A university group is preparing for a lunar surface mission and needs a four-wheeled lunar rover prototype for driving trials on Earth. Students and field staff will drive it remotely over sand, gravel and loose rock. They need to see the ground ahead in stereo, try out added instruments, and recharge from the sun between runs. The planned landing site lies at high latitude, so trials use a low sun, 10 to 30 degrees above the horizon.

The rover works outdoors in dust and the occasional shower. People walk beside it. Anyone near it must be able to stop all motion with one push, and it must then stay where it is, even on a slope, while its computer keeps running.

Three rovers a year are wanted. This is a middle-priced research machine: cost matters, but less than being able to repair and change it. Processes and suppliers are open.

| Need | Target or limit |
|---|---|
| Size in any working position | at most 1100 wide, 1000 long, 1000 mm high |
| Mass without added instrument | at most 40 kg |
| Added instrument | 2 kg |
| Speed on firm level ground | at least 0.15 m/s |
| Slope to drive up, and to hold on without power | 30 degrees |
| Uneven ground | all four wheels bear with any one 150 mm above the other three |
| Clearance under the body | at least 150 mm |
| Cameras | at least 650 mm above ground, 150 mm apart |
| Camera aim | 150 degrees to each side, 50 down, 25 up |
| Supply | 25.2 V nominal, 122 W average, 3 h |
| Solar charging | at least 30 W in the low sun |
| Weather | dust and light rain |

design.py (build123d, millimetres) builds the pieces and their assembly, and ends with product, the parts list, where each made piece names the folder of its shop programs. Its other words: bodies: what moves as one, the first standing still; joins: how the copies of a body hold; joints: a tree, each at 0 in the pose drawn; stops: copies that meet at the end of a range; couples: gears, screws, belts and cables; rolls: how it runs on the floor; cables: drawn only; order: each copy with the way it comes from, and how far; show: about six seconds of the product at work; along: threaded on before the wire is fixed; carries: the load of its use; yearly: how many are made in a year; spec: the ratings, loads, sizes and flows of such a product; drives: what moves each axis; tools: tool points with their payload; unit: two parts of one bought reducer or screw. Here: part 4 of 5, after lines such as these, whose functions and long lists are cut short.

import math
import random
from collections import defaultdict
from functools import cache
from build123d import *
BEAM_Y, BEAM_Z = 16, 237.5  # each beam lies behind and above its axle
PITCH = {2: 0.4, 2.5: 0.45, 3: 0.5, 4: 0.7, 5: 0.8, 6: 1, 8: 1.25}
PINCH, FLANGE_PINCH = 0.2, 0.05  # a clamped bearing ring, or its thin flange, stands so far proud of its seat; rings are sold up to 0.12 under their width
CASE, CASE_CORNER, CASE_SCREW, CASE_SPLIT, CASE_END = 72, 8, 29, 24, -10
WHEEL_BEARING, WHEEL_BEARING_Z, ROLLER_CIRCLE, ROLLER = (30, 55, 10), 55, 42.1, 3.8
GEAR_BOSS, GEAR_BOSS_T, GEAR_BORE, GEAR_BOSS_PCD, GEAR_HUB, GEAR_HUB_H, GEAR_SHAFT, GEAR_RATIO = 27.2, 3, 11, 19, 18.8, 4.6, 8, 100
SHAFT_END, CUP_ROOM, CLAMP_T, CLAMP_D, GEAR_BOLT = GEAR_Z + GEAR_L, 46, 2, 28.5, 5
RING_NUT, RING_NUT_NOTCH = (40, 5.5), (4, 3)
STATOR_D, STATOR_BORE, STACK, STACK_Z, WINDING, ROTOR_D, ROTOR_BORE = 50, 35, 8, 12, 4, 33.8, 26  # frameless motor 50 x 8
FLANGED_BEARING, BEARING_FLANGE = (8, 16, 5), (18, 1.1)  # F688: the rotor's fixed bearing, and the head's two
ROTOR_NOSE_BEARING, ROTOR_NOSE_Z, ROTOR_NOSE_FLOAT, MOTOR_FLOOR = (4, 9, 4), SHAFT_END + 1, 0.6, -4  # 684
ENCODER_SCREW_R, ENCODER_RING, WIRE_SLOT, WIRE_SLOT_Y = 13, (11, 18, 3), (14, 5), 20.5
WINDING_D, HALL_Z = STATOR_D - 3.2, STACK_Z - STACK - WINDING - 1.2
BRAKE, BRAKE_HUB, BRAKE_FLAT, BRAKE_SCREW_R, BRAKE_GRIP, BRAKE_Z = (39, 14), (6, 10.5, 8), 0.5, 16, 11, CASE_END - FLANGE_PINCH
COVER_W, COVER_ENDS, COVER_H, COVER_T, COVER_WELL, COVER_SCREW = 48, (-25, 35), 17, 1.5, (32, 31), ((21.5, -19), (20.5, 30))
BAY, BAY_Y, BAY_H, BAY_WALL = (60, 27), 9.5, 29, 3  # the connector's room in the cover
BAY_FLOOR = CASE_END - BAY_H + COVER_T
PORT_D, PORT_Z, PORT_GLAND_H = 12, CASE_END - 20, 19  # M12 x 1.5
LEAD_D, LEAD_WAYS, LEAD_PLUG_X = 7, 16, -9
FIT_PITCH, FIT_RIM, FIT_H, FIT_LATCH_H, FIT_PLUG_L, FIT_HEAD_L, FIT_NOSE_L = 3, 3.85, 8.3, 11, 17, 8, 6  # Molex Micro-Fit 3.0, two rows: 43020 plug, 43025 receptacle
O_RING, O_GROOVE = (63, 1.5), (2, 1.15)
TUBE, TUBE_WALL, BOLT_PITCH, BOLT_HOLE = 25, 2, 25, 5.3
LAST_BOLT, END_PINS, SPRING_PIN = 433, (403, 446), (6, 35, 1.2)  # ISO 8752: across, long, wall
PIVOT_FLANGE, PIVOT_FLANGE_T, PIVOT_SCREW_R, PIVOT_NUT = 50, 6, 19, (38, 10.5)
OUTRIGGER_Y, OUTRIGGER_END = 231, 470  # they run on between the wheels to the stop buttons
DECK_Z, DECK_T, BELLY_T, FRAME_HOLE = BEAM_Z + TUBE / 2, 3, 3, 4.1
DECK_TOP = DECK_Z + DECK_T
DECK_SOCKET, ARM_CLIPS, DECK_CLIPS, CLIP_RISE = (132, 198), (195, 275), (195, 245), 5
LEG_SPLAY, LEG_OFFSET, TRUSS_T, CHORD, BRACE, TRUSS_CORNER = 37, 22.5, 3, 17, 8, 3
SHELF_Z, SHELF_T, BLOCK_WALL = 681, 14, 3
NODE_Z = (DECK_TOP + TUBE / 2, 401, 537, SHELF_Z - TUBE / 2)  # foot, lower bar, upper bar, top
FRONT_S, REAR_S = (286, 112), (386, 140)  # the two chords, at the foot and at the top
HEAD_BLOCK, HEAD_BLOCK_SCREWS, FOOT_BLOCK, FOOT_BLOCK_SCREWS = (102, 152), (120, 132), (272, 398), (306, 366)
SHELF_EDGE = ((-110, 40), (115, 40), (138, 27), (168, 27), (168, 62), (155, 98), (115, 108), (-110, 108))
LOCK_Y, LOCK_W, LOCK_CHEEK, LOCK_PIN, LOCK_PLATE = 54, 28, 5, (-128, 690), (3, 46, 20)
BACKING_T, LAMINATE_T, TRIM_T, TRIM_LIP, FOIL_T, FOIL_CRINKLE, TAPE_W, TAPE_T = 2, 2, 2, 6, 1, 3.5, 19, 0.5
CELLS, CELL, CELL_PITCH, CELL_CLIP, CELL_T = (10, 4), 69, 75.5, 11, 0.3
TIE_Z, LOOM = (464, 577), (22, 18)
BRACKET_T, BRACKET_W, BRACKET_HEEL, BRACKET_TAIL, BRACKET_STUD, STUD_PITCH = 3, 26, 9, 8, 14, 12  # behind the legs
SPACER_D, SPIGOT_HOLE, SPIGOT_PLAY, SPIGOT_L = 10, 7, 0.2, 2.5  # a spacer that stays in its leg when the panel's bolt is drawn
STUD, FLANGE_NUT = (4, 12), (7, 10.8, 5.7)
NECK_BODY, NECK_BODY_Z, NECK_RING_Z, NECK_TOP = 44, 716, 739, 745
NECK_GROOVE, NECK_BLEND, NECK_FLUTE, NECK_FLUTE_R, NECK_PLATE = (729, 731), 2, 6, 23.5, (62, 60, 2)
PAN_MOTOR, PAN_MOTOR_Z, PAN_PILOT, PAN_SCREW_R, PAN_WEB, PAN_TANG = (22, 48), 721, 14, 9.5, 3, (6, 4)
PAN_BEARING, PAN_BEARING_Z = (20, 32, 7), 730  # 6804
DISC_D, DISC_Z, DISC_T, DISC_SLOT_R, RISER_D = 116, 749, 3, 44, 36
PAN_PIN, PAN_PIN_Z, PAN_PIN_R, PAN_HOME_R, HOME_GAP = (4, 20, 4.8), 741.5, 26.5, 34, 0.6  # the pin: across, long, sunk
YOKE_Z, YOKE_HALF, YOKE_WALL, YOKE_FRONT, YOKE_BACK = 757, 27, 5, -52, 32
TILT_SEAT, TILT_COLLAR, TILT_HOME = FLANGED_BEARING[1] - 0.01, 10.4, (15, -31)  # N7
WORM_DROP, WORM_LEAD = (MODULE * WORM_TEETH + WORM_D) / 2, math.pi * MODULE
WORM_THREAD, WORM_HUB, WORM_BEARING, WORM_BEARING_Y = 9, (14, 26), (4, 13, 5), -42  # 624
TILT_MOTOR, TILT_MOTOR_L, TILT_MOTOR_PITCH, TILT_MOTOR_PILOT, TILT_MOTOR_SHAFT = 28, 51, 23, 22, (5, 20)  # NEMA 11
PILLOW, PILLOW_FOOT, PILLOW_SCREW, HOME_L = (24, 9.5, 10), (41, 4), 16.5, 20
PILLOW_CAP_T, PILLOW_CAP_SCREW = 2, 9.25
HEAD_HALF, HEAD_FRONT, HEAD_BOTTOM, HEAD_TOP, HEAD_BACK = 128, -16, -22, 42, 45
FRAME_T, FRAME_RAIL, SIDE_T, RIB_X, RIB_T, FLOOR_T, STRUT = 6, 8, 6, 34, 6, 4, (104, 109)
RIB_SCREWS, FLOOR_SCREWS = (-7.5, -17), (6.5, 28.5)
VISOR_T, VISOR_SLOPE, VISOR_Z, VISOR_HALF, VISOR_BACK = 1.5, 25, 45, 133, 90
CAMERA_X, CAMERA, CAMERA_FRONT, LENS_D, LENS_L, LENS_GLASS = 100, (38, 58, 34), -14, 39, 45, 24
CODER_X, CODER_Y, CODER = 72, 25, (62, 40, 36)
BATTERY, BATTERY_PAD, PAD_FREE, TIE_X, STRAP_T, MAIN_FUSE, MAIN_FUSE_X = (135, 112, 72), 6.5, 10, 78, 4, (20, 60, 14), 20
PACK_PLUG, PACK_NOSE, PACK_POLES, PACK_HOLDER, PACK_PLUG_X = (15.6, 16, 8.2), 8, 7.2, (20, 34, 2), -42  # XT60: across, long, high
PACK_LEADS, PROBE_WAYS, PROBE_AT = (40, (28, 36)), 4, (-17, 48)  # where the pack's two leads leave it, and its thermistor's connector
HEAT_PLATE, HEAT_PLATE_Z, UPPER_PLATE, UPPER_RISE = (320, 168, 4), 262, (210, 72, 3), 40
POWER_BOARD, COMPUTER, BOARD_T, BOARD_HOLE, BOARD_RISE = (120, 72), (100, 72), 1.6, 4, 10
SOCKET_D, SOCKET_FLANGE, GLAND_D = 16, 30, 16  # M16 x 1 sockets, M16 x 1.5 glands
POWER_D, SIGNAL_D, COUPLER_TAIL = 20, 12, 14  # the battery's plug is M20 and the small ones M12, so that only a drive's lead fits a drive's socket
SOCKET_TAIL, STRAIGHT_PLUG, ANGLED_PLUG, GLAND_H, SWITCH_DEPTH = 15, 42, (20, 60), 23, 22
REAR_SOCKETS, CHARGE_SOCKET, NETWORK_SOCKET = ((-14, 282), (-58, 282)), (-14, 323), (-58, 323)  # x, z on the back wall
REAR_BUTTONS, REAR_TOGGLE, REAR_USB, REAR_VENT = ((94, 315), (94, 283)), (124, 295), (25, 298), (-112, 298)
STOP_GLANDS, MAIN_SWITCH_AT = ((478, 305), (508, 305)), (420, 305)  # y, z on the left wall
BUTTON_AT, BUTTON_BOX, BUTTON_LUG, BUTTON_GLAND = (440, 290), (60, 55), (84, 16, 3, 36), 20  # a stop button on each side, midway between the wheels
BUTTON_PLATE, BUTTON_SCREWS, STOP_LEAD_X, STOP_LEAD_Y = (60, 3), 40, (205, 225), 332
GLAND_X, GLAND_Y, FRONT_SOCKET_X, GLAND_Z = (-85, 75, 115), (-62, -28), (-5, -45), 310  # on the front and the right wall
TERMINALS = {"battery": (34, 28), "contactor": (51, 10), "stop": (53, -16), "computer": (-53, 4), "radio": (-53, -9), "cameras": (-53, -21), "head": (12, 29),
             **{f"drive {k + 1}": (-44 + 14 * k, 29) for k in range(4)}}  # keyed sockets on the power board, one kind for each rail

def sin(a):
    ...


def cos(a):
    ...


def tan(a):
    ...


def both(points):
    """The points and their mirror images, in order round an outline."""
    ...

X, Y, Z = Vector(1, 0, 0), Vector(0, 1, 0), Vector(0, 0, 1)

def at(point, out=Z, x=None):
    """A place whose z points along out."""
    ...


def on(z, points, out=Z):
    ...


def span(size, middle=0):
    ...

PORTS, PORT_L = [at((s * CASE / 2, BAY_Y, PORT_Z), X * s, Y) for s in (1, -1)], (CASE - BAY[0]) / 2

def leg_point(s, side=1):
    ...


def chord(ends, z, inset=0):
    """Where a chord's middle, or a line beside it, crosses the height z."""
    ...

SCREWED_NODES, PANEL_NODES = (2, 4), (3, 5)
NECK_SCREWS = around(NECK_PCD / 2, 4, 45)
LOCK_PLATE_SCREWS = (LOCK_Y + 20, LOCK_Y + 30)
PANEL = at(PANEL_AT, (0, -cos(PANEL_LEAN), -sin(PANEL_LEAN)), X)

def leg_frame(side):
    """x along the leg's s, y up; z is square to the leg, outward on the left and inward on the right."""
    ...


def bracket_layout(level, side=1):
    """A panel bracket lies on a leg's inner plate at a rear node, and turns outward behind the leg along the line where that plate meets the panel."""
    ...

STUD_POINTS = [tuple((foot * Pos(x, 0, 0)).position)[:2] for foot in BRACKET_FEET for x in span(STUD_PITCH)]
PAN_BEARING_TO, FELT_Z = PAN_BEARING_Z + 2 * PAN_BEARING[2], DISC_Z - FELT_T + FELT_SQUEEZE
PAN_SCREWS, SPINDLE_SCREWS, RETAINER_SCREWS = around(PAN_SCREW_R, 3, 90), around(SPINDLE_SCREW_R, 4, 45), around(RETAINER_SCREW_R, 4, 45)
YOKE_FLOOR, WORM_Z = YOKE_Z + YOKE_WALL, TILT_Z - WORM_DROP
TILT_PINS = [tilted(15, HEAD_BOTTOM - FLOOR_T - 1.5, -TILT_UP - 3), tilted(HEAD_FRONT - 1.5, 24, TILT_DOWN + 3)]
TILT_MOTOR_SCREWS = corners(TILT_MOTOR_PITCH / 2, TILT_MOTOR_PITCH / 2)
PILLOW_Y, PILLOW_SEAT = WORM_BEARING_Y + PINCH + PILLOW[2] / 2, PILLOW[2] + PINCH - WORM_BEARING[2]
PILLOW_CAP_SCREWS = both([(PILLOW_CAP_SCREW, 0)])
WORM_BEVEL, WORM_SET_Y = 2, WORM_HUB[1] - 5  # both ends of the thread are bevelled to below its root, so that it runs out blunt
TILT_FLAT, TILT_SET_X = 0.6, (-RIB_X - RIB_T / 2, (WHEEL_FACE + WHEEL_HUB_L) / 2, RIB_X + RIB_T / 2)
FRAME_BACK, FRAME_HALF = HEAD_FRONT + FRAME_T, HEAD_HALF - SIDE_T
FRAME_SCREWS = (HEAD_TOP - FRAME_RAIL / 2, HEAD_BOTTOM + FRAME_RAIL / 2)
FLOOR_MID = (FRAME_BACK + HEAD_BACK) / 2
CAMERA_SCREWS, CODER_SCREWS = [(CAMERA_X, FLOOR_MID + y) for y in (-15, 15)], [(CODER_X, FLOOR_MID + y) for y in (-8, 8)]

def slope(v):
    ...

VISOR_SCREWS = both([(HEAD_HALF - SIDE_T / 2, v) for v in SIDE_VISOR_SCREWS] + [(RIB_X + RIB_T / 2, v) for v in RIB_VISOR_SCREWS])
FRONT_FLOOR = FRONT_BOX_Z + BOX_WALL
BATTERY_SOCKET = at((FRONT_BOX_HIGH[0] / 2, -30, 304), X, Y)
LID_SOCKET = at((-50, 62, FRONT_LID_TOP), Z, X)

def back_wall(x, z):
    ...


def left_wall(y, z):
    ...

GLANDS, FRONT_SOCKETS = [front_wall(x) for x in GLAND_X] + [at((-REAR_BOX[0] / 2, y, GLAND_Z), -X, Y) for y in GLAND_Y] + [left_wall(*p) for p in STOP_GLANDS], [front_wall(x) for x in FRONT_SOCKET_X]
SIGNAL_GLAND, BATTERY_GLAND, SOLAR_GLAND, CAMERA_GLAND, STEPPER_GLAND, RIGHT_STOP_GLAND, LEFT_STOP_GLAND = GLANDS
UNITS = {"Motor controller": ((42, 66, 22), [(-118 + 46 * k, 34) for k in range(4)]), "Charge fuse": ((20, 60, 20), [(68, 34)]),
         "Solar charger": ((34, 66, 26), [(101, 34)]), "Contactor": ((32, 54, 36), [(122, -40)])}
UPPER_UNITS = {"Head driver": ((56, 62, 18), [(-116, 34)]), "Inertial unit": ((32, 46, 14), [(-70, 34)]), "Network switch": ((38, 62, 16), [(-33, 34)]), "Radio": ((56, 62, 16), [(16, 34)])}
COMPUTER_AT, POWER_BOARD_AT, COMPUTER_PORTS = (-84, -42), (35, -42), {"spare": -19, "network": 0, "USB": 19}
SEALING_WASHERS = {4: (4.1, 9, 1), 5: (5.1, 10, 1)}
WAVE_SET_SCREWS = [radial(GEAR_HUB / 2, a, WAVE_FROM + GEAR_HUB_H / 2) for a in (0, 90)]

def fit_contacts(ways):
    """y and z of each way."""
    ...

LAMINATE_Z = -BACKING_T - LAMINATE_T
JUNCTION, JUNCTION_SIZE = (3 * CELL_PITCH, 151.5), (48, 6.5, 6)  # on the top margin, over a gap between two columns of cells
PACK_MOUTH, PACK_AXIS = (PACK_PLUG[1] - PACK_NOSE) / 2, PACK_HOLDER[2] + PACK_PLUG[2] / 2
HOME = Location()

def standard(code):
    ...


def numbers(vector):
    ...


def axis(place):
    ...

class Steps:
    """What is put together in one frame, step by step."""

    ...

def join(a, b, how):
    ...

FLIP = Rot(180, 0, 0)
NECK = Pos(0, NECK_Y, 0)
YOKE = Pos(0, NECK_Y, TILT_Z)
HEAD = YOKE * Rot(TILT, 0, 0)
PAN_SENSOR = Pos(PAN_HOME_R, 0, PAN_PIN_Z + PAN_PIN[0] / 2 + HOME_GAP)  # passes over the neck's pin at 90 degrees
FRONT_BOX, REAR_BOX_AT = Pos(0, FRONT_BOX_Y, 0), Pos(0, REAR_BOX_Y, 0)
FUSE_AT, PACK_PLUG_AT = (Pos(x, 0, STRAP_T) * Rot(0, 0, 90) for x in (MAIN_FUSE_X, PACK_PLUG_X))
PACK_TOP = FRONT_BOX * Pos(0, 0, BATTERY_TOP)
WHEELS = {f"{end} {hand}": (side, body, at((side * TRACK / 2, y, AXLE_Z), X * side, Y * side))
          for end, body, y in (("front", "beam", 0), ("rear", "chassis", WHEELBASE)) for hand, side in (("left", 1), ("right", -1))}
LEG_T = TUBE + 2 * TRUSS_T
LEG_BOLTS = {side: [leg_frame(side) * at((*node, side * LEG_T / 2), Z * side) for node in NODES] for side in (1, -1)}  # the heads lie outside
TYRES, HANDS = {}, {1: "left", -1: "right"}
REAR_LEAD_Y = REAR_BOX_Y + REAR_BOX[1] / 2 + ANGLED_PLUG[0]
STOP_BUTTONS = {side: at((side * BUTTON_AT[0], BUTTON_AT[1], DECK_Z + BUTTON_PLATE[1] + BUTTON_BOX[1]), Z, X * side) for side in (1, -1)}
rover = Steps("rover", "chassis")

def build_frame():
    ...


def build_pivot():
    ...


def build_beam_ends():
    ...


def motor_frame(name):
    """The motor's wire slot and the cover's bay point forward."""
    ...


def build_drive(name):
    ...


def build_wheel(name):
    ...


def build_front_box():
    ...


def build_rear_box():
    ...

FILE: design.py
def build_stop_buttons():
    t, lug = BUTTON_PLATE[1], BUTTON_LUG[2]
    for side, button in STOP_BUTTONS.items():
        x = side * BUTTON_AT[0]
        rover.put("Button plate", Pos(x, OUTRIGGER_Y, DECK_Z), Z, 20)
        rover.bolt("ISO7380 M4x35", on(DECK_Z + t, [(k, OUTRIGGER_Y) for k in span(BUTTON_SCREWS, x)]), TUBE + t)
        rover.put_unit([("Stop button body", button), ("Stop button head", button)], Z, 20)
        rover.bolt("ISO7380 M4x12", on(DECK_Z + t + lug, [(x, k) for k in span(2 * BUTTON_LUG[3], BUTTON_AT[1])]), t + lug)


def leg_block_frame(side, z):
    return at((*leg_point(0, side), z), Z, (side * sin(LEG_SPLAY), cos(LEG_SPLAY), 0))


def behind_leg(z, back=CHORD / 2 + 3.5, aside=0):
    """A point by the rear chord of the right leg's outer plate, where the loom climbs."""
    slope = math.atan2(REAR_S[0] - REAR_S[1], NODE_Z[3] - NODE_Z[0])
    return (leg_frame(-1) * Pos(chord(REAR_S, z)[0] + back * math.cos(slope), z + back * math.sin(slope), aside - (TUBE + TRUSS_T) / 2)).position


def build_mast():
    shelf = Steps("shelf", "chassis")
    shelf.put("Shelf", Pos(0, 0, SHELF_Z))
    for side in (1, -1):
        shelf.put("Head block", leg_block_frame(side, NODE_Z[3]), -Z, 20)
        shelf.put_all(standard("ISO4762 M4x10"), on(SHELF_Z - BLOCK_WALL, [leg_point(s, side) for s in HEAD_BLOCK_SCREWS], -Z), TUBE + 10)
    bracket = at((SHELF_EDGE[0][0], 0, SHELF_Z + SHELF_T / 2), -X, Y)
    shelf.put("Lock bracket", bracket, -X, 20)
    shelf.fasten("ISO4762 M3x10", [bracket * p for p in on(LOCK_PLATE[0], [(y, 0) for y in LOCK_PLATE_SCREWS])])
    for side in (1, -1):
        rover.put("Foot block", leg_block_frame(side, NODE_Z[0]), Z, 20)
        screws = on(DECK_TOP + BLOCK_WALL, [leg_point(s, side) for s in FOOT_BLOCK_SCREWS])
        rover.put_all(standard("ISO4762 M5x16"), screws, TUBE + 16)
        rover.put_all(standard("ISO10511 M5"), [p * Pos(0, 0, -BLOCK_WALL - DECK_T - wall) * FLIP for p, wall in zip(screws, (TUBE_WALL, 0))], TUBE + 5)
    outer = {}
    for side, nodes in LEG_BOLTS.items():
        leg, out = Steps(f"{HANDS[side]} leg", "chassis"), axis(nodes[0])
        plate = lambda way: leg_frame(side) * Pos(0, 0, (way * (TUBE + TRUSS_T) - TRUSS_T) / 2)
        outer[side] = leg.put("Truss plate", plate(side))
        leg.fasten("ISO7380 M5x10", [nodes[k] for k in SCREWED_NODES])
        leg.put_all("Truss spacer", [nodes[k] * Pos(0, 0, -TRUSS_T) * FLIP for k in SCREWED_NODES], 12)
        leg.put_all("Bracket spacer", [nodes[k] * Pos(0, 0, SPIGOT_L - TRUSS_T) * FLIP for k in PANEL_NODES], 12)
        leg.put("Truss plate", plate(-side), -out, 10)
        leg.fasten("ISO7380 M5x10", [nodes[k] * Pos(0, 0, -LEG_T) * FLIP for k in SCREWED_NODES])
        rover.put_group(leg, Z, TUBE + 5)
        rover.bolt("ISO7380 M5x40", nodes[:2], LEG_T)
    rover.put_group(shelf, Z, TUBE + 5)
    for nodes in LEG_BOLTS.values():
        rover.bolt("ISO7380 M5x40", nodes[6:], LEG_T)
    for z in TIE_Z:
        tie = rover.copy("Cable tie", at(behind_leg(z, LOOM[0] / 2 - CHORD / 2), behind_leg(z + 1) - behind_leg(z), behind_leg(z, 0, 1) - behind_leg(z, 0)) * Rot(0, 0, 90))
        rover.steps.append({"put": [tie], "in_place": "tied"})
        join(tie, outer[-1], "tie")
    arm = at((0, LOCK_Y, 0), -Y, X)
    rover.put("Lock arm", arm, -X, 30)
    rover.bolt("ISO7380 M4x35", [arm * Pos(*LOCK_PIN, LOCK_W / 2)], LOCK_W)

def build_panel():
    panel = Steps("panel", "chassis", PANEL)
    backing = panel.put("Panel backing", Pos(0, 0, -BACKING_T))
    for point in STUD_POINTS:
        join(panel.put("Stud M4x12", Pos(*point, -BACKING_T), -Z, 15), backing, "press")
    cells = [("Solar cell", Pos(0, 0, LAMINATE_Z) * p) for p in GridLocations(CELL_PITCH, CELL_PITCH, *CELLS).local_locations]
    laminate, *_ = panel.put_unit([("Solar laminate", HOME), *cells, ("Junction box", Pos(*JUNCTION, LAMINATE_Z))], -Z, 20)
    foil = panel.put("Foil blanket", HOME, Z, 20)
    join(laminate, backing, "glue")
    join(foil, backing, "glue")
    join(panel.put("Edge trim", HOME, -Z, 20), laminate, "glue")
    join(panel.put("Edge tape", Pos(0, 0, FOIL_T), Z, 20), foil, "glue")
    for level, piece in enumerate(("Lower panel bracket", "Upper panel bracket")):
        for side, hand in HANDS.items():
            bracket = Steps(f"{hand} {piece.lower()}", "chassis", bracket_layout(level, side)[0])
            sheet = bracket.put(piece)
            join(*bracket.fasten("CLINCH M5", on(0, [(0, 0)], -Z)), sheet, "press")
            panel.put_group(bracket, Z, 15)
    panel.put_all("Flange nut M4", on(BRACKET_T, STUD_POINTS), 12)
    rover.put_group(panel, -axis(PANEL), 40)  # its brackets wedge between the splayed legs, and four bolts from outside hold it
    rover.fasten("ISO7380 M5x40", [nodes[k] for nodes in LEG_BOLTS.values() for k in PANEL_NODES])


def build_neck():
    up = lambda z: Pos(0, 0, z)
    neck = Steps("neck", "chassis", NECK)
    housing = neck.put("Neck")
    neck.put_unit([("Pan gearmotor", up(PAN_MOTOR_Z)), ("Pan gearmotor shaft", up(PAN_MOTOR_Z), "yoke")], -Z, 45)
    neck.put_all(standard("ISO4762 M2x6"), on(PAN_MOTOR_Z + PAN_WEB, PAN_SCREWS), 30)
    spindle = Steps("spindle", "yoke", NECK)
    shaft = spindle.put("Pan spindle")
    for k in (1, 0):
        join(spindle.bearing(6804, up(PAN_BEARING_Z + k * PAN_BEARING[2]), "yoke", "chassis", -Z, 20)[0], shaft, "press")
    spindle.put("Circlip 20", up(PAN_BEARING_Z - 1.2), -Z, 6)
    neck.put_group(spindle, Z, 25)
    retainer = neck.put("Pan retainer", HOME, Z, 20)
    neck.fasten("ISO10642 M2x6", on(FELT_Z, RETAINER_SCREWS))
    join(neck.put("Felt ring", up(FELT_Z), Z, 20), retainer, "glue")
    join(neck.put(standard(f"ISO2338 {PAN_PIN[0]}x{PAN_PIN[1]}"), at((0, NECK_BODY / 2 - PAN_PIN[2], PAN_PIN_Z), Y), Y, 10), housing, "press")
    rover.put_group(neck, Z, 30)
    rover.put("Neck plate", NECK * up(SHELF_Z - NECK_PLATE[2]), -Z, 15)
    rover.fasten("ISO4762 M4x20", [NECK * p for p in on(SHELF_Z - NECK_PLATE[2], NECK_SCREWS, -Z)])

    rover.body = "yoke"
    disc = Steps("disc", "yoke", NECK)
    disc.put("Pan disc", up(DISC_Z))
    disc.fasten("ISO7380 M4x12", on(DISC_Z + DISC_T, [(0, -PAN_PIN_R)]))
    disc.fasten("ISO4032 M4", on(DISC_Z, [(0, -PAN_PIN_R)], -Z))
    disc.put("Home sensor", PAN_SENSOR, Z, 12)
    disc.put("Sensor nut", Pos(PAN_HOME_R, 0, DISC_Z + DISC_T), Z, HOME_L)
    rover.put_group(disc, Z, 25)
    rover.put("Riser", NECK * up(DISC_Z + DISC_T), Z, 15)
    yoke = rover.put("Yoke", YOKE, Z, 10)
    rover.fasten("ISO4762 M3x20", [NECK * p for p in on(YOKE_FLOOR, SPINDLE_SCREWS)])
    for pin in rover.put_all(standard("ISO2338 3x16"), [YOKE * at((YOKE_HALF - YOKE_WALL, *p), X) for p in TILT_PINS], 10):
        join(pin, yoke, "press")
    rover.put("Home sensor", YOKE * at((HOME_GAP - RIB_X, *TILT_HOME), X), -X, HOME_L + 2)
    rover.put("Sensor nut", YOKE * at((-YOKE_HALF, *TILT_HOME), -X), -X, 10)
    motor = YOKE * at((0, YOKE_BACK, -WORM_DROP), -Y, X)
    rover.put_unit([("Tilt motor", motor), ("Tilt motor shaft", motor, "worm")], Y, 25)
    rover.fasten("ISO4762 M2.5x8", [motor * p for p in on(YOKE_WALL, TILT_MOTOR_SCREWS)])
    worm = Steps("worm", "worm", YOKE * at((0, 0, -WORM_DROP), Y, -X))
    name = worm.put("Worm")
    seat = at((0, 0, PILLOW_Y + PILLOW[2] / 2), -Z, -X)
    pillow = Steps("pillow", "yoke", worm.frame * seat)
    pillow.put("Worm pillow")
    join(pillow.bearing(624, up(PILLOW_SEAT), "worm", "yoke", Z, 12)[0], name, "press")
    worm.put_group(pillow, -Z, 20)  # pressed by the inner ring, from the front
    worm.put(standard("DIN6799 3.2"), up(WORM_BEARING_Y - 0.6), -X, 20)
    worm.put("Pillow cap", seat * up(PILLOW[2] + PINCH), -Z, 10, "yoke")
    worm.fasten("ISO4762 M2x6", [seat * p for p in on(PILLOW[2] + PINCH + PILLOW_CAP_T, PILLOW_CAP_SCREWS)], "yoke")
    rover.put_group(worm, -Y, 80)
    rover.fasten("ISO4762 M3x8", [NECK * p for p in on(YOKE_FLOOR + PILLOW_FOOT[1], both([(PILLOW_SCREW, PILLOW_Y)]))])
    rover.fasten("ISO4026 M3x4", [worm.frame * at((0, TILT_MOTOR_SHAFT[0] / 2 + 3.5, WORM_SET_Y), Y)], "worm")
    for side in (1, -1):
        seat = YOKE * at((side * (YOKE_HALF + BEARING_FLANGE[1] - FLANGED_BEARING[2]), 0, 0), X * side)
        _, outer = rover.bearing("F688", seat, "head", "yoke", X * side, 8)
        join(outer, yoke, "press")


def build_head():
    rover.body = "head"
    shaft, under = HEAD * at((0, 0, 0), X, Y), HEAD_BOTTOM - FLOOR_T
    set_screw = lambda x, d: rover.fasten(f"ISO4026 M{d}x6", [HEAD * at((x, TILT_FLAT - FLANGED_BEARING[0] / 2 - 6, 0), -Y)])
    screws = lambda code, places: rover.fasten(code, [HEAD * place for place in places])
    rover.put("Worm wheel", shaft, Z, 45)
    rover.put("Tilt shaft", shaft, X, 2 * RIB_X + 5)
    set_screw(TILT_SET_X[1], 4)
    rover.put("Tilt bush", HEAD * at((-YOKE_HALF - BEARING_FLANGE[1], 0, 0), -X), -X, 20)
    walls = {}
    for side, hand in HANDS.items():
        bay = Steps(f"{hand} bay", "head", HEAD)
        bay.put("Bay floor", Pos(0, FLOOR_MID, under) * Rot(0, 0, 90 - 90 * side) * Pos(0, -FLOOR_MID, 0))
        bay.put("Camera", Pos(side * CAMERA_X, 0, under), -Z, 10)
        bay.fasten("ISO10642 M3x8", on(HEAD_BOTTOM, [(side * x, y) for x, y in CAMERA_SCREWS]))
        bay.put("Video coder", Pos(side * CODER_X, 0, HEAD_BOTTOM), Z, 10)
        bay.fasten("ISO7380 M3x8", on(under, [(side * x, y) for x, y in CODER_SCREWS], -Z))
        bay.put("Head rib", at((side * (RIB_X + RIB_T / 2) - RIB_T / 2, 0, 0), X, Y), Z, 20)
        walls[side] = bay.put("Head side", at((side * (HEAD_HALF - SIDE_T / 2) - SIDE_T / 2, 0, 0), X, Y), Z, 20)
        bay.fasten("ISO7380 M3x10", on(under, [(side * x, y) for x in (RIB_X + RIB_T / 2, HEAD_HALF - SIDE_T / 2) for y in FLOOR_SCREWS], -Z))
        lens = at((side * CAMERA_X, CAMERA_FRONT, under - CAMERA[2] / 2), -Y)
        bay.put_unit([("Lens barrel", lens), ("Lens glass", lens)], -Y, 10)
        rover.put_group(bay, X * side, 20)
        set_screw(side * TILT_SET_X[2], 3)
    frame = at((0, FRAME_BACK, 0), -Y, X)
    rover.put("Head frame", HEAD * frame, axis(HEAD), 70)
    screws("ISO7380 M3x12", [frame * p for p in on(FRAME_T, both([(RIB_X + RIB_T / 2, z) for z in RIB_SCREWS]))])
    screws("ISO7380 M3x10", [at((side * HEAD_HALF, HEAD_FRONT + FRAME_T / 2, z), X * side) for side in HANDS for z in FRAME_SCREWS])
    visor = at((0, *slope(0)), (0, sin(VISOR_SLOPE), cos(VISOR_SLOPE)), X)
    rover.put("Visor", HEAD * visor, axis(HEAD * visor), 40)
    screws("ISO7380 M3x8", [visor * p for p in on(VISOR_T, VISOR_SCREWS)])
    for side, wall in walls.items():
        join(rover.put("Hole plug", HEAD * at((side * HEAD_HALF, 0, 0), X * side), X * side, 10), wall, "snap")


HEAT_PLATE_TOP = HEAT_PLATE_Z + HEAT_PLATE[2]
DECK_PLUGS, FRONT_PLUGS = on(DECK_TOP, both([DECK_SOCKET])), [REAR_BOX_AT * place for place in FRONT_SOCKETS]
BELLY_PLUGS = [at((*p, DECK_TOP - COUPLER_TAIL + 10), -Z, -Y) for p in both([DECK_SOCKET])]
BATTERY_PLUG, LID_PLUG = FRONT_BOX * BATTERY_SOCKET, FRONT_BOX * LID_SOCKET * Rot(0, 0, 180)
REAR_PLUGS = [REAR_BOX_AT * back_wall(*point) * Rot(0, 0, turn) for point, turn in zip(REAR_SOCKETS, (180, 0))]

build_frame()
build_pivot()
build_beam_ends()
for corner in WHEELS:
    build_drive(corner)
rover.body = "chassis"
build_front_box()
build_rear_box()
build_stop_buttons()
build_mast()
build_panel()
rover.put_all("Straight plug", DECK_PLUGS + FRONT_PLUGS, 12)
rover.put_all("Angled plug", BELLY_PLUGS + REAR_PLUGS, 12)
rover.put_all("Signal plug", [LID_PLUG], 12)
rover.put_all("Battery plug", [BATTERY_PLUG], 12)
rover.put_all("Socket cap", [REAR_BOX_AT * back_wall(*point) for point in (CHARGE_SOCKET, NETWORK_SOCKET)], 12)
build_neck()
build_head()
for corner in WHEELS:
    build_wheel(corner)


# ================================================================ cables
CABLES, RED_WIRE, BLACK_WIRE, GREY_WIRE, BLUE_WIRE = [], "red rubber", "black rubber", "grey rubber", "blue rubber"


def cable(d, finish, points, radius=0):
    """Runs through corners that are rounded to the radius, or as far as there is room. A name among the points starts another body."""
    body, path = "chassis", []
    for point in points:
        if isinstance(point, str):
            body = point
        else:
            path.append((body, Vector(point)))
    legs = [b - a for (_, a), (_, b) in zip(path, path[1:])]
    turns = [0, *[tan(a.get_angle(b) / 2) for a, b in zip(legs, legs[1:])], 0]
    room = [leg.length / max(a + b, 1e-6) for leg, a, b in zip(legs, turns, turns[1:])]
    through = [(*path[0], legs[0])]
    for k, (body, corner) in enumerate(path[1:-1], 1):
        setback = turns[k] * min(max(radius, 3.6 * d), room[k - 1], room[k])
        through += [(body, corner - legs[k - 1].normalized() * setback, legs[k - 1]), (body, corner + legs[k].normalized() * setback, legs[k])]
    through.append((*path[-1], legs[-1]))
    apart = [a for a, b in zip(through, through[1:]) if (a[1] - b[1]).length > 1] + through[-1:]
    CABLES.append({"d": d, "finish": finish, "through": [[body, numbers(point), numbers(way.normalized())] for body, point, way in apart]})


def spot(frame, *point):
    return (frame * Pos(*point)).position


def terminal(unit, x=0, k=0):
    """The top of a module's terminal strip in the rear box."""
    size, points = {**UNITS, **UPPER_UNITS}[unit]
    return spot(REAR_BOX_AT, points[k][0] + x, points[k][1], HEAT_PLATE_TOP + size[2] + (UPPER_RISE + UPPER_PLATE[2] if unit in UPPER_UNITS else 0))


def board(name, x=0):
    return spot(REAR_BOX_AT * Pos(*POWER_BOARD_AT), TERMINALS[name][0] + x, TERMINALS[name][1], HEAT_PLATE_TOP + BOARD_RISE + BOARD_T)


def header(y):
    return spot(REAR_BOX_AT * Pos(*COMPUTER_AT), COMPUTER[0] / 2 - 11, y, HEAT_PLATE_TOP + BOARD_RISE + 10)


def port(name):
    """The mouth of one of the computer's sockets."""
    return spot(REAR_BOX_AT * Pos(*COMPUTER_AT), -COMPUTER[0] / 2, COMPUTER_PORTS[name], HEAT_PLATE_TOP + BOARD_RISE + 8)


def over(point, z):
    return Vector(point.X, point.Y, z)


def jumper(d, finish, start, end, z):
    cable(d, finish, [start, over(start, z), over(end, z), end])


def from_wall(d, finish, place, tail, end, z, reach=14, aside=0):
    """From the back of something in the rear box's wall to a terminal."""
    start, bend = spot(REAR_BOX_AT * place, aside, 0, -tail), spot(REAR_BOX_AT * place, aside, 0, -tail - reach)
    cable(d, finish, [start, bend, *([over(bend, z)] if abs(z - bend.Z) > 6.2 * d else []), over(end, z), end])


def lay_drive_cables():
    """Each drive has one finished lead, which lies outside its beam in clips and unplugs at the far end."""
    for name, (s, body, _) in WHEELS.items():
        frame, slot, well = motor_frame(name), WIRE_SLOT_Y + 0.8, COVER_WELL[0] / 2 - 3
        inside = lambda *points: [body, *[spot(frame, s * x, y, z) for x, y, z in points]]  # x points up
        wires = [*[(RED_WIRE, [(x, slot, STACK_Z - STACK - WINDING)]) for x in (-1.3, 0, 1.3)],  # the three phases, then the leads of the Hall sensors, the encoder and the brake
                 (GREY_WIRE, [(s * 20.5, 0, HALL_Z + 0.6), (s * 19, 10, MOTOR_FLOOR + 2), (s * 4.5, slot, MOTOR_FLOOR + 2)]),
                 (GREY_WIRE, [(s * -4.5, 14, MOTOR_FLOOR + 1.5), (s * -4.5, slot, MOTOR_FLOOR + 1.5)]), (BLACK_WIRE, [(0, BRAKE[0] / 2, CASE_END - 12), (0, slot, CASE_END - 12)])]
        for k, ((finish, source), (y, z)) in enumerate(zip(wires, fit_contacts(LEAD_WAYS)[:4:-2])):
            level, y, z, turn, back = CASE_END - 4.5 - 1.5 * k, BAY_Y + y, BAY_FLOOR + z, 2 - BAY[0] / 2 + 1.1 * k, LEAD_PLUG_X + FIT_PLUG_L
            down = [(*source[-1][:2], level)] * (source[-1][2] > level)
            loop = [(side * well, slot + ahead, level) for side, ahead in ((1, 0), (1, 8), (-1, 8), (-1, 0))]
            cable(1, finish, inside(*source, *down, *loop, (turn, y, level), (turn, y, z), (LEAD_PLUG_X - FIT_HEAD_L, y, z)))
            core = BAY_Y + 0.2 * (y - BAY_Y)
            cable(1, finish, inside((BAY[0] / 2, core, PORT_Z), (BAY[0] / 2 - 4, core, PORT_Z), (back + 4, y, z), (back, y, z)))
        start = spot(frame, s * BAY[0] / 2, BAY_Y, PORT_Z)
        if body == "beam":  # over the beam inside the wheel, along its back, and in a slack loop to the deck
            x, y, end = start.X, BEAM_Y + TUBE / 2 + CLIP_RISE, spot(BELLY_PLUGS[s < 0], ANGLED_PLUG[1], 0, ANGLED_PLUG[0])
            cable(LEAD_D, BLACK_WIRE, [body, start, over(start, 281), (x, 47, 281), (x, 47, BEAM_Z), (s * 322, 47, BEAM_Z), (s * 292, y, BEAM_Z), (s * 150, y, BEAM_Z), (s * 146, 66, 270),
                                       "chassis", (end.X, 100, 255), end - Y * 16, end])
        else:
            y, z, end = REAR_LEAD_Y, DECK_TOP + CLIP_RISE, spot(REAR_PLUGS[s < 0], ANGLED_PLUG[1], 0, ANGLED_PLUG[0])
            cable(LEAD_D, BLACK_WIRE, [start, over(start, BEAM_Z), (s * 312, y, BEAM_Z), (s * 280, y, z), (end.X + s * 42, y, z), end + X * s * 12, end])
    arches = {1: [(-5, 257, 372), (-2, 236, 402), (24, 224, 424), (42, 211, 460), (78, 202, 486), (124, 200, 489), (153, 210, 470)],
              -1: [(-40, 254, 372), (-31, 232, 405), (-32, 218, 443), (-52, 205, 478), (-88, 198, 499), (-126, 196, 505), (-153, 208, 484)]}
    for s, socket, first, last, k in zip(HANDS, FRONT_SOCKETS, FRONT_PLUGS, DECK_PLUGS, (1, 0)):
        start, end = spot(first, 0, 0, STRAIGHT_PLUG), spot(last, 0, 0, STRAIGHT_PLUG)
        cable(9, BLACK_WIRE, [start, (start.X, 257, GLAND_Z), *arches[s], (s * 173, 227, 432), (s * 168, 224, 385), over(end, 335), end], 60)
        start, end = spot(REAR_BOX_AT * socket, 0, 0, -SOCKET_TAIL), terminal("Motor controller", 12, k)
        cable(4, BLACK_WIRE, [start, start + Y * 15, over(start + Y * 45, 302), over(end, 302), end])
    for point, k in zip(REAR_SOCKETS, (3, 2)):
        start, end = spot(REAR_BOX_AT * back_wall(*point), 0, 0, -SOCKET_TAIL), terminal("Motor controller", 12, k)
        cable(3, BLACK_WIRE, [start, start - Y * 9.5, over(start - Y * 9.5, 302), over(end, 302), end])


def lay_supply():
    plus, minus = (spot(BATTERY_PLUG, aside, 0, -SOCKET_TAIL) for aside in (4, -4))
    fuse = lambda x: spot(PACK_TOP * FUSE_AT, 2 - MAIN_FUSE[0] / 2, x, MAIN_FUSE[2] - 2.5)
    pole = lambda end, sign: spot(PACK_TOP * PACK_PLUG_AT, end * (PACK_PLUG[1] - PACK_MOUTH), -sign * PACK_POLES / 2, PACK_AXIS)
    for finish, sign, y in zip((RED_WIRE, BLACK_WIRE), (1, -1), PACK_LEADS[1]):  # the pack's own leads, which unplug and come out with it
        start, end = spot(PACK_TOP, PACK_LEADS[0], y, 0), pole(1, sign)
        cable(3, finish, [start, over(start, end.Z), (end.X, start.Y, end.Z), end])
    cable(3, RED_WIRE, [pole(-1, 1), pole(-1, 1) - Y * 20, fuse(2) - Y * 24, fuse(2)])
    for finish, start, end in ((RED_WIRE, fuse(-2), plus), (BLACK_WIRE, pole(-1, -1), minus)):  # with slack to hang the strap outside the box while the pack is lifted
        drop, y = end - X * 12, end.Y - 25
        cable(3, finish, [start, (start.X, y, start.Z), (drop.X, y, start.Z), over(drop, start.Z), drop, end])
    for finish, aside, height in ((RED_WIRE, 2, 2), (BLACK_WIRE, -2, 5)):  # one over the other, down the gap between two columns of cells
        lead = lambda y: spot(PANEL, JUNCTION[0], y, LAMINATE_Z - height)
        gland, end = spot(REAR_BOX_AT * SOLAR_GLAND, aside, 0, 0), terminal("Solar charger", 7 + aside)
        cable(3, finish, [lead(JUNCTION[1] - JUNCTION_SIZE[1] / 2), lead(-135), spot(PANEL, JUNCTION[0] - 10, -160, LAMINATE_Z - height - 10), (150 + aside, 294, 335), gland - Y * 45, gland + Y * 30, over(end, 335), end], 40)
    plug, gland = spot(BATTERY_PLUG, 0, 0, STRAIGHT_PLUG), spot(REAR_BOX_AT * BATTERY_GLAND, 0, 0, -8)
    cable(7, BLACK_WIRE, [plug, plug + X * 23, (plug.X + 23, 130, 259), (109, 140, 259), (109, 240, 259), (gland.X, 285, GLAND_Z), gland])
    switch = left_wall(*MAIN_SWITCH_AT)
    start, pack_side = gland + X * 2, spot(REAR_BOX_AT * switch, 3, 0, -SWITCH_DEPTH)
    cable(3, RED_WIRE, [start, start + Y * 15, (98, pack_side.Y, 308), pack_side - X * 12 + Z * 3, pack_side - X * 4, pack_side])
    from_wall(3, BLACK_WIRE, BATTERY_GLAND, 8, board("battery", -2.5), 308, 20, -2)
    from_wall(3, RED_WIRE, switch * Pos(0, 3, 0), SWITCH_DEPTH, board("battery", 2.5), 312, 30, -3)
    from_wall(3, RED_WIRE, switch * Pos(0, -3, 0), SWITCH_DEPTH, terminal("Charge fuse", 4), 304, 11, 3)
    jumper(3, RED_WIRE, terminal("Solar charger", -3), terminal("Charge fuse", -4), 311)
    jumper(3, BLACK_WIRE, terminal("Solar charger", -8), board("battery", -2.5), 320)
    from_wall(3, GREY_WIRE, back_wall(*CHARGE_SOCKET), SOCKET_TAIL, terminal("Solar charger", -12), 348, 10)
    for x, z in ((-2.5, 316), (2.5, 322)):
        jumper(3, RED_WIRE, board("contactor", x), terminal("Contactor", 2 * x - 4), z)
    from_wall(2.5, "yellow rubber", RIGHT_STOP_GLAND, 8, board("stop", -4), 330, 41, -3)
    from_wall(2, "yellow rubber", back_wall(*REAR_BUTTONS[1]), SWITCH_DEPTH, board("stop"), 335, 6.5)
    jumper(2.5, GREY_WIRE, board("stop", 4), terminal("Contactor", 9), 326)
    from_wall(2, "yellow rubber", RIGHT_STOP_GLAND, 8, header(-18), 356, 41, 3)
    cable(2, "yellow rubber", [spot(REAR_BOX_AT * place, 0, 3.5, -depth) for place, depth in  # joins the two buttons' leads in series
                               ((RIGHT_STOP_GLAND, 8), (RIGHT_STOP_GLAND, 25), (LEFT_STOP_GLAND, 25), (LEFT_STOP_GLAND, 8))])
    level = DECK_TOP + CLIP_RISE
    for side, place, x, y in ((-1, RIGHT_STOP_GLAND, STOP_LEAD_X[0], 440), (1, LEFT_STOP_GLAND, STOP_LEAD_X[1], 470)):  # the right button's lead crosses the deck before the rear box
        start, end = spot(STOP_BUTTONS[side], -BUTTON_BOX[0] / 2 - BUTTON_GLAND, 0, -BUTTON_BOX[1] / 2), spot(REAR_BOX_AT * place, 0, 0, -8)
        cable(LEAD_D, BLACK_WIRE, [start, start - X * (45 * side), (side * 270, STOP_LEAD_Y, level), (x, STOP_LEAD_Y, level), (x, y, level), end + X * 78, end])
    for k in range(4):
        jumper(3.6, RED_WIRE, board(f"drive {k + 1}"), terminal("Motor controller", -12, k), 301)
    jumper(3, RED_WIRE, board("head"), terminal("Head driver", 22), 350)
    jumper(3, RED_WIRE, board("computer"), header(18), 304)
    jumper(3, RED_WIRE, board("radio"), terminal("Radio", 14), 341)
    jumper(2.5, RED_WIRE, terminal("Radio", 20), terminal("Network switch", 13), 345)


def lay_signals():
    tail, plug, gland = spot(LID_PLUG, 0, 0, -SOCKET_TAIL), spot(LID_PLUG, ANGLED_PLUG[1], 0, ANGLED_PLUG[0]), spot(REAR_BOX_AT * SIGNAL_GLAND, 0, 0, -8)
    start, fixed, free = (spot(PACK_TOP * Pos(*PROBE_AT), x, 0, z) for x, z in ((PACK_LEADS[0] - PROBE_AT[0], 0), (FIT_PLUG_L, FIT_H / 2), (-FIT_HEAD_L, FIT_H / 2)))
    cable(1.8, GREY_WIRE, [start, start + Z * 8, fixed + Vector(16, 0, 8 - FIT_H / 2), fixed + X * 5, fixed])
    down, up = spot(FRONT_BOX, -88, 46, tail.Z - 7), spot(FRONT_BOX, -76, 22, free.Z)  # a loop hangs beside the pack: the lid comes 200 mm away before it is unplugged
    cable(1.8, GREY_WIRE, [tail, over(tail, down.Z), down, over(down, FRONT_FLOOR + 20), over(up, FRONT_FLOOR + 20), up, free - X * 27, free])
    cable(6, BLACK_WIRE, [plug, plug - X * 26, (-132, 246, 352), (gland.X, 280, GLAND_Z), gland], 30)
    from_wall(2.5, GREY_WIRE, SIGNAL_GLAND, 8, header(-22), 310)
    jumper(2.5, GREY_WIRE, header(23), terminal("Motor controller", -4, 0), 298)
    for k in range(3):
        jumper(2.5, GREY_WIRE, terminal("Motor controller", 4, k), terminal("Motor controller", -4, k + 1), 296.5)
    for k, (unit, x) in enumerate((("Head driver", 12), ("Inertial unit", 0))):
        jumper(2.5, GREY_WIRE, header(12 - 5 * k), terminal(unit, x), 338 + 4 * k)
    for k, point in enumerate((REAR_TOGGLE, REAR_BUTTONS[0])):
        from_wall(2, GREY_WIRE, back_wall(*point), SWITCH_DEPTH, header(-3 - 4 * k), 352 + 3 * k, 6.5)
    jumper(3, BLUE_WIRE, terminal("Radio", -14), terminal("Network switch", 8), 338)
    from_wall(3, BLUE_WIRE, back_wall(*NETWORK_SOCKET), SOCKET_TAIL, terminal("Network switch", 3), 344, 10)
    mouth, end = port("network"), terminal("Network switch", -2)
    cable(3, BLUE_WIRE, [mouth, mouth - X * 12, over(mouth - X * 12, 354), over(end, 354), end])
    mouth, start = port("USB"), spot(REAR_BOX_AT * back_wall(*REAR_USB), 0, 0, -SOCKET_TAIL)
    cable(3, GREY_WIRE, [mouth, mouth - X * 10, over(mouth - X * 10, 360), over(start - Y * 10, 360), start - Y * 10, start])

def lay_mast_loom():
    def climb(gland, aside, back):
        start = spot(REAR_BOX_AT * gland, math.copysign(2.4, aside), 0, -8)
        return [start, start - X * (85 + aside), *[behind_leg(z, back, aside) for z in (318, 620)]]

    # The two loops behind the head hang free, and are paid out round the neck as it pans. They are drawn fast to head and yoke
    under = HEAD_BOTTOM - FLOOR_T
    coder = lambda x, z=18: spot(HEAD, x, CODER_Y + CODER[1] / 2, HEAD_BOTTOM + z)
    aft = spot(HEAD, 0, 1, 0) - HEAD.position
    loop = [(-108, 150, 646), (-58, 116, 630), (-14, 110, 640), (12, 119, 672), (8, 120, 706), (-14, 124, 730), (-56, 140, 742), (-66, 176, 775)]
    for s, tail in ((1, [(-48, 228, 806), (22, 244, 822)]), (-1, [(-70, 226, 800)])):  # each coder has its own cable for Ethernet and 12 V
        points, end = [Vector(p) + Y * 2.4 * s for p in loop], coder(s * 62, 8)
        cable(4.8, BLACK_WIRE, [*climb(CAMERA_GLAND, -2.4 * s, CHORD / 2 + 2.4), *points[:5], "head", *points[5:], *tail, end + aft * (80 + 15 * s), end], 40)
        start, end = spot(REAR_BOX_AT * CAMERA_GLAND, 2.2 * s, 0, -8), terminal("Network switch", -10 + 3 * s)
        cable(3, BLUE_WIRE, [start, start + X * 12, over(start + X * 12, 349), over(end, 349), end])
    from_wall(3, RED_WIRE, CAMERA_GLAND, 8, board("cameras"), 312, 20)
    motor = spot(YOKE, 0, YOKE_BACK + TILT_MOTOR_L, -WORM_DROP)
    cable(4, BLACK_WIRE, [*climb(STEPPER_GLAND, 6.8, CHORD / 2 + 2), (-108, 143, 638), (-58, 112, 622), (-10, 106, 633), (19, 118, 670), (16, 119, 706),
                          "yoke", (-8, 130, 726), (-30, 160, 738), (-30, 205, 772), (-32, 245, 783), motor + Y * 92, motor], 30)
    pan = spot(NECK, 0, 0, PAN_MOTOR_Z - PAN_MOTOR[1])
    cable(4, BLACK_WIRE, [*climb(STEPPER_GLAND, -6.8, CHORD / 2 + 2), (-112, 154, 654), (-60, 116, 640), over(pan, 645), pan], 25)
    for aside, x in ((2.2, -20), (-2.2, -10)):
        start, end = spot(REAR_BOX_AT * STEPPER_GLAND, aside, 0, -8), terminal("Head driver", x)
        cable(4, BLACK_WIRE, [start, start + X * 15, over(start + X * 15, 344), over(end, 344), end])
    for s in (1, -1):
        back = spot(HEAD, s * 92, CAMERA_FRONT + CAMERA[1], under - CAMERA[2] / 2)
        cable(3.5, BLACK_WIRE, ["head", back, back + aft * 15, coder(s * 92) + aft * 14, coder(s * 92)])
    tail = HOME_L + HOME_GAP - RIB_X
    cable(1.2, BLACK_WIRE, ["yoke", *[spot(YOKE, *p) for p in ((tail, *TILT_HOME), (tail + 4.4, *TILT_HOME), (tail + 4.4, TILT_HOME[0], -7), (tail + 4.4, YOKE_BACK + 44, -7))], motor + Vector(tail + 4.4, -7, TILT_MOTOR / 2)])
    home = spot(NECK * PAN_SENSOR, 0, 0, HOME_L)
    cable(1.6, BLACK_WIRE, ["yoke", home, home + Z * 5, home + Vector(-2, 11, 5), (30, motor.Y - 6, motor.Z - 9), motor + Vector(TILT_MOTOR / 2, -6, -9)])


lay_drive_cables()
lay_supply()
lay_signals()
lay_mast_loom()

# ================================================================ product
AL, AL_SHEET, AL_HARD, STEEL = "aluminium 6061-T6", "aluminium 5052-H32", "aluminium 7075-T6", "stainless steel 303"
GREY, GOLD, WHITE, SILVER, BLACK = "#b4b8be paint", "#d9bd72 paint", "#f2f2f0 paint", "aluminium", "black plastic"
MADE = [
    (AL_SHEET, GREY, ["Inner drum", "Outer drum", "Grouser"]),
    (AL_HARD, GREY, ["Spoked face"]),
    (AL, GREY, ["Hub"]),
    (AL, GOLD, ["Drive housing", "Bearing cap", "Motor housing", "Brake cover", "Upright", "Gusset", "Front arm", "Rear beam", "Front pivot plate", "Rear pivot plate", "Pivot housing", "Nose plate", "Left rail", "Right rail",
                "Left outrigger", "Right outrigger", "Belly strap", "Tail plate", "Button plate", "Truss plate", "Head block"]),
    (AL, WHITE, ["Deck", "Shelf", "Neck plate", "Neck", "Pan retainer", "Lock bracket"]),
    (AL, SILVER, ["Beam plug", "Rail plug", "Centre block", "Pivot inner spacer", "Pivot outer spacer", "Truss spacer", "Bracket spacer", "Foot block", "Pan disc", "Riser", "Yoke", "Pillow cap", "Tilt bush",
                  "Head frame", "Head side", "Head rib", "Bay floor", "Box spacer", "Battery strap", "Heat plate", "Heat post", "Upper plate", "Panel backing"]),
    (AL_SHEET, GOLD, ["Lower panel bracket", "Upper panel bracket"]),
    (AL_SHEET, SILVER, ["Visor"]),
    (AL_HARD, SILVER, ["Pan spindle"]),
    (STEEL, "stainless steel", ["Output shaft", "Output locknut", "Rotor shaft", "Clamp ring", "Pivot shaft", "Stop post", "Tilt shaft", "Worm"]),
    ("phosphor bronze", "bronze", ["Worm wheel"]),
    ("brass C360", "brass", ["Worm pillow"]),
    ("PA12", "#f4f4f2 plastic", ["Front box", "Front lid", "Rear box", "Rear lid", "Lock arm"]),
    ("TPU", "black rubber", ["Stop pad"]),
    ("foam", "black foam", ["Lid gasket", "Rear gasket", "Battery pad"]),  # closed-cell EPDM
    ("felt", "white felt", ["Felt ring"]),
    ("PET", "#e39a10 plastic", ["Edge tape"]),
    ("FR4", "green", ["Power board"]),
]


def folder(name):
    return name.lower().replace(" ", "_")


def thread(d, start, end, male=False, pitch=None):
    return {"male": male, "d": d, "pitch": pitch or PITCH[d], "from": numbers(start), "to": numbers(end)}


def axial(d, low, high, male, pitch=1):
    return thread(d, (0, 0, low), (0, 0, high), male, pitch)


def holes(d, depth, places):
    return [thread(d, place.position, place.position - axis(place) * depth) for place in places]


def bought(what, material, finish, grams, *threads, **more):
    return {"bought": what, "material": material, "finish": finish, "grams": grams, **({"threads": list(threads)} if threads else {}), **more}


def bearing(number, what=None, grams=None):
    entry = lambda share: bought(what, "bearing steel", "bright steel", grams * share) if what else {"bought": f"BEARING {number}"}
    return {f"Bearing {number} inner ring": entry(0.4), f"Bearing {number} outer ring": entry(0.6)}


REDUCER = "strain wave reducer, cup component set 17, 100 to 1, 24 N m rated, 54 N m peak"
ROLLER_BEARING = "crossed roller bearing 30 x 55 x 10, split outer ring, 8.36 kN"
HOLDING_BRAKE = "spring-applied holding brake 39 x 14, bore 6 with flat, 0.32 N m, released by 24 V 3 W"
MOTOR = "frameless brushless motor 50 x 8, bore 26, 24 V 35 W, 0.25 N m, 0.6 N m peak, Hall sensors and thermistor"
ENCODER = "magnetic encoder ring 18, bore 11, and reader board, 4096 steps, 5 V"
PAN_AMPS, TILT_AMPS = 0.3, 0.67
PAN_DRIVE = f"geared stepper motor 22 x 48, planetary gearbox 100 to 1, 1 N m, 12 V {PAN_AMPS} A"
TILT_DRIVE = f"NEMA stepper motor 11, 28 x 51, shaft 5 with flat, 0.12 N m, {TILT_AMPS} A"
HEAD_DRIVER = f"two-axis chopper stepper driver, CAN, home and enable inputs, 10 to 36 V, current set for each axis: pan {PAN_AMPS} A, tilt {TILT_AMPS} A, halved at rest"
SOLAR = "solar laminate 776 x 318, 40 cells, 22 V 36 W"
LENS = "C-mount lens 8 mm f/1.4"
DRIVE_POLES = "M16, keyed, 3 power contacts 8 A and 12 signal contacts 2 A, IP67"
STOP = "emergency stop button in a yellow box 60 x 60 x 55 with two fixing lugs and a gland for a 7 mm cable, 30 mm head, twist release, 2 NC, IP66"
MICRO_FIT = lambda ways: f"wire-to-wire connector pair Molex Micro-Fit 3.0, 43020 and 43025, {ways} ways, 5 A, keyed and latched"
ROUND_THREAD = lambda tail: axial(SOCKET_D, -tail, 0, True)
COUPLING = lambda d, male: axial(d, 3, 10, male)
GLAND_THREAD = axial(GLAND_D, -8, 0, True, 1.5)
MADE_THREADS = {"Output shaft": [axial(WHEEL_BEARING[0], SHAFT_END, WHEEL_BEARING_Z - 1, True)], "Output locknut": [axial(WHEEL_BEARING[0], 0, RING_NUT[1], False)],
                "Brake cover": [thread(PORT_D, place.position, place.position - axis(place) * PORT_L, pitch=1.5) for place in PORTS]}
BOUGHT = {
    "Roller bearing inner ring": bought(ROLLER_BEARING, "bearing steel", "bright steel", 49.3),
    "Roller bearing outer ring": bought(ROLLER_BEARING, "bearing steel", "bright steel", 70.7),
    **bearing("F688", "flanged ball bearing F688-ZZ, 8 x 16 x 5", 4), **bearing(684), **bearing(6005), **bearing(6804), **bearing(624),
    "Tread rivet": bought("blind rivet ISO 15977 2.4 x 6, aluminium, grip 2 to 4", "aluminium", GREY, 0.15, set=True),
    "Rim rivet": bought("blind rivet ISO 15977 3.2 x 10, aluminium, grip 5 to 7", "aluminium", GREY, 0.4, set=True),
    "Frame rivet": bought("blind rivet ISO 15977 4 x 10, aluminium, grip 5 to 6.5", "aluminium", SILVER, 0.8, set=True),
    "Axle rivet": bought("blind rivet ISO 15977 6.4 x 12, aluminium, grip 3 to 6", "aluminium", SILVER, 2.6, set=True),
    "Spring pin": bought(f"slotted spring pin ISO 8752 {SPRING_PIN[0]} x {SPRING_PIN[1]}, heavy duty, 26.04 kN", "spring steel", "zinc steel", 4.6),
    "Circlip 20": bought("shaft circlip DIN 471 20 x 1.2, groove 19 x 1.3", "spring steel", "blackened steel", 1.3, flexible=True),
    "Shaft seal": bought("rotary shaft seal 35 x 47 x 4, PTFE lip", "rubber NBR", "black rubber", 4),
    "O-ring": {"bought": f"ORING {O_RING[0]}x{O_RING[1]}"},
    "Large washer M3": bought("large washer ISO 7093 M3, 3.2 x 9 x 0.8", "stainless steel", "stainless steel", 0.35),
    "Stud M4x12": {"bought": f"STUD M{STUD[0]}x{STUD[1]}", "finish": "zinc steel"},
    "Flange nut M4": bought("flange lock nut DIN 6926 M4, nylon insert", "stainless steel", "stainless steel", 1.5, axial(4, 0, FLANGE_NUT[2], False, 0.7)),
    **{f"Sealing washer M{d}": bought(f"bonded sealing washer for an M{d} screw, steel with a rubber lip", "steel", "zinc steel", 0.4) for d in SEALING_WASHERS},
    "Pivot locknut": bought("self-locking bearing lock nut GUK, M25x1.5, 38 x 10.5, nylon insert", "steel", "zinc steel", 42, axial(25, 0, PIVOT_NUT[1], False, 1.5)),
    "Circular spline": bought(REDUCER, "cast iron", "grey steel", 75),
    "Flexspline": bought(REDUCER, "alloy steel", "bright steel", 30),
    "Wave generator": bought(REDUCER, "bearing steel", "bright steel", 45, *holes(3, (GEAR_HUB - GEAR_SHAFT) / 2, WAVE_SET_SCREWS)),
    "Stator stack": bought(MOTOR, "laminated silicon steel", "steel", 39.6),
    "End winding": bought(MOTOR, "copper, potted", "copper", 21.5),
    "Hall board": bought(MOTOR, "glass-epoxy board", "green", 1.9),
    "Magnet rotor": bought(MOTOR, "steel ring with neodymium magnets", "nickel", 32.5),
    "Encoder ring": bought(ENCODER, "ferrite on steel", BLACK, 3),
    "Encoder reader": bought(ENCODER, "glass-epoxy board", "green", 2),
    "Brake body": bought(HOLDING_BRAKE, "steel", "zinc steel", 100),
    "Brake disc": bought(HOLDING_BRAKE, "steel with friction lining", "blackened steel", 10),
    "Lead connector": bought(MICRO_FIT(LEAD_WAYS), "PA6", BLACK, 4),
    "Motor plug": bought(MICRO_FIT(LEAD_WAYS), "PA6", BLACK, 3),
    "Drive gland": bought("brass cable gland M12 x 1.5 for a 7 mm cable, IP68", "brass", "nickel", 13, axial(PORT_D, -6, 0, True, 1.5)),
    "Blanking plug": bought("screw plug M12x1.5 with seal", "brass", "nickel", 7, axial(PORT_D, -5, 0, True, 1.5)),
    "Solar laminate": bought(SOLAR, "glass-epoxy and ETFE film", "white plastic", 620),
    "Solar cell": bought(SOLAR, "silicon", "#0c1020 plastic", 2),
    "Junction box": bought(SOLAR, "PC", BLACK, 15),
    "Edge trim": bought("rubber edge trim, angle section 7 x 6, by the metre", "rubber EPDM", "black rubber", 55),
    "Foil blanket": bought("multilayer insulation blanket, crinkled gold metallised film, cut to size", "metallised polyester film", "gold", 70),
    "Cable tie": bought("cable tie 3.6 x 140, black nylon", "PA6", BLACK, 0.4, flexible=True),
    "Pan gearmotor": bought(PAN_DRIVE, "steel", "steel", 85, *holes(2, 4, on(0, PAN_SCREWS))),
    "Pan gearmotor shaft": bought(PAN_DRIVE, "steel", "bright steel", 4),
    "Tilt motor": bought(TILT_DRIVE, "steel", "steel", 196, *holes(2.5, 3.5, on(0, TILT_MOTOR_SCREWS))),
    "Tilt motor shaft": bought(TILT_DRIVE, "steel", "bright steel", 4),
    "Home sensor": bought("inductive proximity switch M5 x 0.5, 10 to 36 V, 1 mm on steel and aluminium alike", "stainless steel", "stainless steel", 4, axial(5, 0, HOME_L - 3, True, 0.5)),
    "Sensor nut": bought("hex lock nut M5x0.5, 8 across flats, 3 high", "brass", "nickel", 0.9, axial(5, 0, 3, False, 0.5)),
    "Camera": bought("HD block camera, C mount, 12 V 3 W", "aluminium", "black paint", 110, *holes(3, 5, on(0, [(0, y) for _, y in CAMERA_SCREWS])),
                     thread(25.4, (0, CAMERA_FRONT, -CAMERA[2] / 2), (0, CAMERA_FRONT + 5, -CAMERA[2] / 2), pitch=0.794)),
    "Lens barrel": bought(LENS, "aluminium", "black paint", 65, axial(25.4, -4, 0, True, 0.794)),
    "Lens glass": bought(LENS, "glass", "#0a0a14 plastic", 15),
    "Video coder": bought("video encoder module, HD to Ethernet, 12 V 3 W", "aluminium", "black paint", 90, *holes(3, 6, on(0, [(0, y) for _, y in CODER_SCREWS], -Z))),
    "Cable clip": bought("self-adhesive cable clip 19 x 19, for a 7 mm cable", "PA6", BLACK, 1),
    "Hole plug": bought("hole plug 10 mm, flat head 13, panel 6", "PA6", "#c8ccd0 plastic", 0.4),
    "Draw latch": bought("draw latch 25 x 45, 200 N", "stainless steel", "#b9bfca paint", 18),
    "Catch plate": bought("catch plate 25 x 16 for a draw latch", "stainless steel", "#b9bfca paint", 4),
    "Battery": bought("lithium-ion battery pack 7S6P, 25.2 V 15.6 Ah, 20 A, with protection circuit and thermistor", "lithium-ion cells", "#2a5db0 plastic", 2200),
    "Pack plug": bought("XT60 male plug, keyed, 30 A, in a screw-down holder", "PA6", "#f2c010 plastic", 6),
    "Pack socket": bought("XT60 female plug, keyed, 30 A", "PA6", "#f2c010 plastic", 3.5),
    "Thermistor connector": bought(MICRO_FIT(PROBE_WAYS), "PA6", BLACK, 1),
    "Thermistor plug": bought(MICRO_FIT(PROBE_WAYS), "PA6", BLACK, 0.8),
    "Panel socket": bought(f"hybrid panel socket with square flange and gasket, female, {DRIVE_POLES}", "PA6", BLACK, 14, ROUND_THREAD(SOCKET_TAIL), COUPLING(SOCKET_D, True)),
    "Deck coupler": bought(f"hybrid bulkhead coupler, female at both ends, {DRIVE_POLES}", "PA6", BLACK, 16, ROUND_THREAD(COUPLER_TAIL), COUPLING(SOCKET_D, True)),
    "Straight plug": bought(f"hybrid cable plug, straight, {DRIVE_POLES}", "PA6", BLACK, 22, COUPLING(SOCKET_D, False)),
    "Angled plug": bought(f"hybrid cable plug, angled, {DRIVE_POLES}", "PA6", "#25262a plastic", 30, COUPLING(SOCKET_D, False)),
    "Battery socket": bought("power panel socket M20, keyed, 2 sunk female contacts 25 A, IP67 with its panel gasket", "PA6", BLACK, 20, axial(POWER_D, -SOCKET_TAIL, 0, True), COUPLING(POWER_D, True)),
    "Battery plug": bought("power cable plug M20, straight, keyed, 2 contacts 25 A, IP67", "PA6", BLACK, 30, COUPLING(POWER_D, False)),
    "Battery socket nut": bought("hex lock nut M20x1, 24 across flats, 3 high", "brass", "nickel", 4, axial(POWER_D, 0, 3, False)),
    **{name: bought(f"panel socket M12, {code}, 4 female contacts, for a 16 mm hole, IP67 with its panel gasket", "PA6", BLACK, 12, ROUND_THREAD(SOCKET_TAIL), COUPLING(SIGNAL_D, True))
       for name, code in (("Signal socket", "A-coded"), ("Charge socket", "T-coded, 12 A"), ("Network socket", "D-coded"))},
    "Signal plug": bought("cable plug M12, angled, A-coded, 4 contacts, IP67", "PA6", "#25262a plastic", 22, COUPLING(SIGNAL_D, False)),
    "Socket cap": bought("screw cap for an M12 socket", "PA6", BLACK, 2, COUPLING(SIGNAL_D, False)),
    "Panel nut": bought("hex lock nut M16x1, 19 across flats, 3 high", "brass", "nickel", 2.8, axial(SOCKET_D, 0, 3, False)),
    "Cable gland": bought("nylon gland M16 x 1.5 with sealing insert for one to three cables, to 10 mm, IP68", "PA6", BLACK, 6, GLAND_THREAD),  # the inserts are left undrawn
    "Gland nut": bought("hex lock nut M16x1.5, 22 across flats, 5 high", "PA6", BLACK, 1.3, axial(GLAND_D, 0, 5, False, 1.5)),
    "Stop button body": bought(STOP, "PC", "#f2c010 plastic", 100),
    "Stop button head": bought(STOP, "PA6", "#d0201a plastic", 8),
    "Main switch": bought("sealed rocker switch, 16 mm hole, 30 V 20 A", "PA6", "#3a2a28 plastic", 14, ROUND_THREAD(SWITCH_DEPTH)),
    "Red button": bought("panel push button 16 mm, momentary, raised, 3 A, red", "stainless steel", "#b02028 plastic", 14, ROUND_THREAD(SWITCH_DEPTH)),
    "Black button": bought("panel push button 16 mm, momentary, raised, 3 A, black", "stainless steel", BLACK, 14, ROUND_THREAD(SWITCH_DEPTH)),
    "Toggle switch": bought("sealed toggle switch, 16 mm hole, 30 V 5 A", "brass", "nickel", 18, ROUND_THREAD(SWITCH_DEPTH)),
    "Data port": bought("panel USB socket, 16 mm hole, IP67", "PA6", BLACK, 12, ROUND_THREAD(SOCKET_TAIL)),
    "Vent": bought("membrane vent M16, 40 mm cap, IP67", "PA6", "#9aa0a0 plastic", 12, GLAND_THREAD),
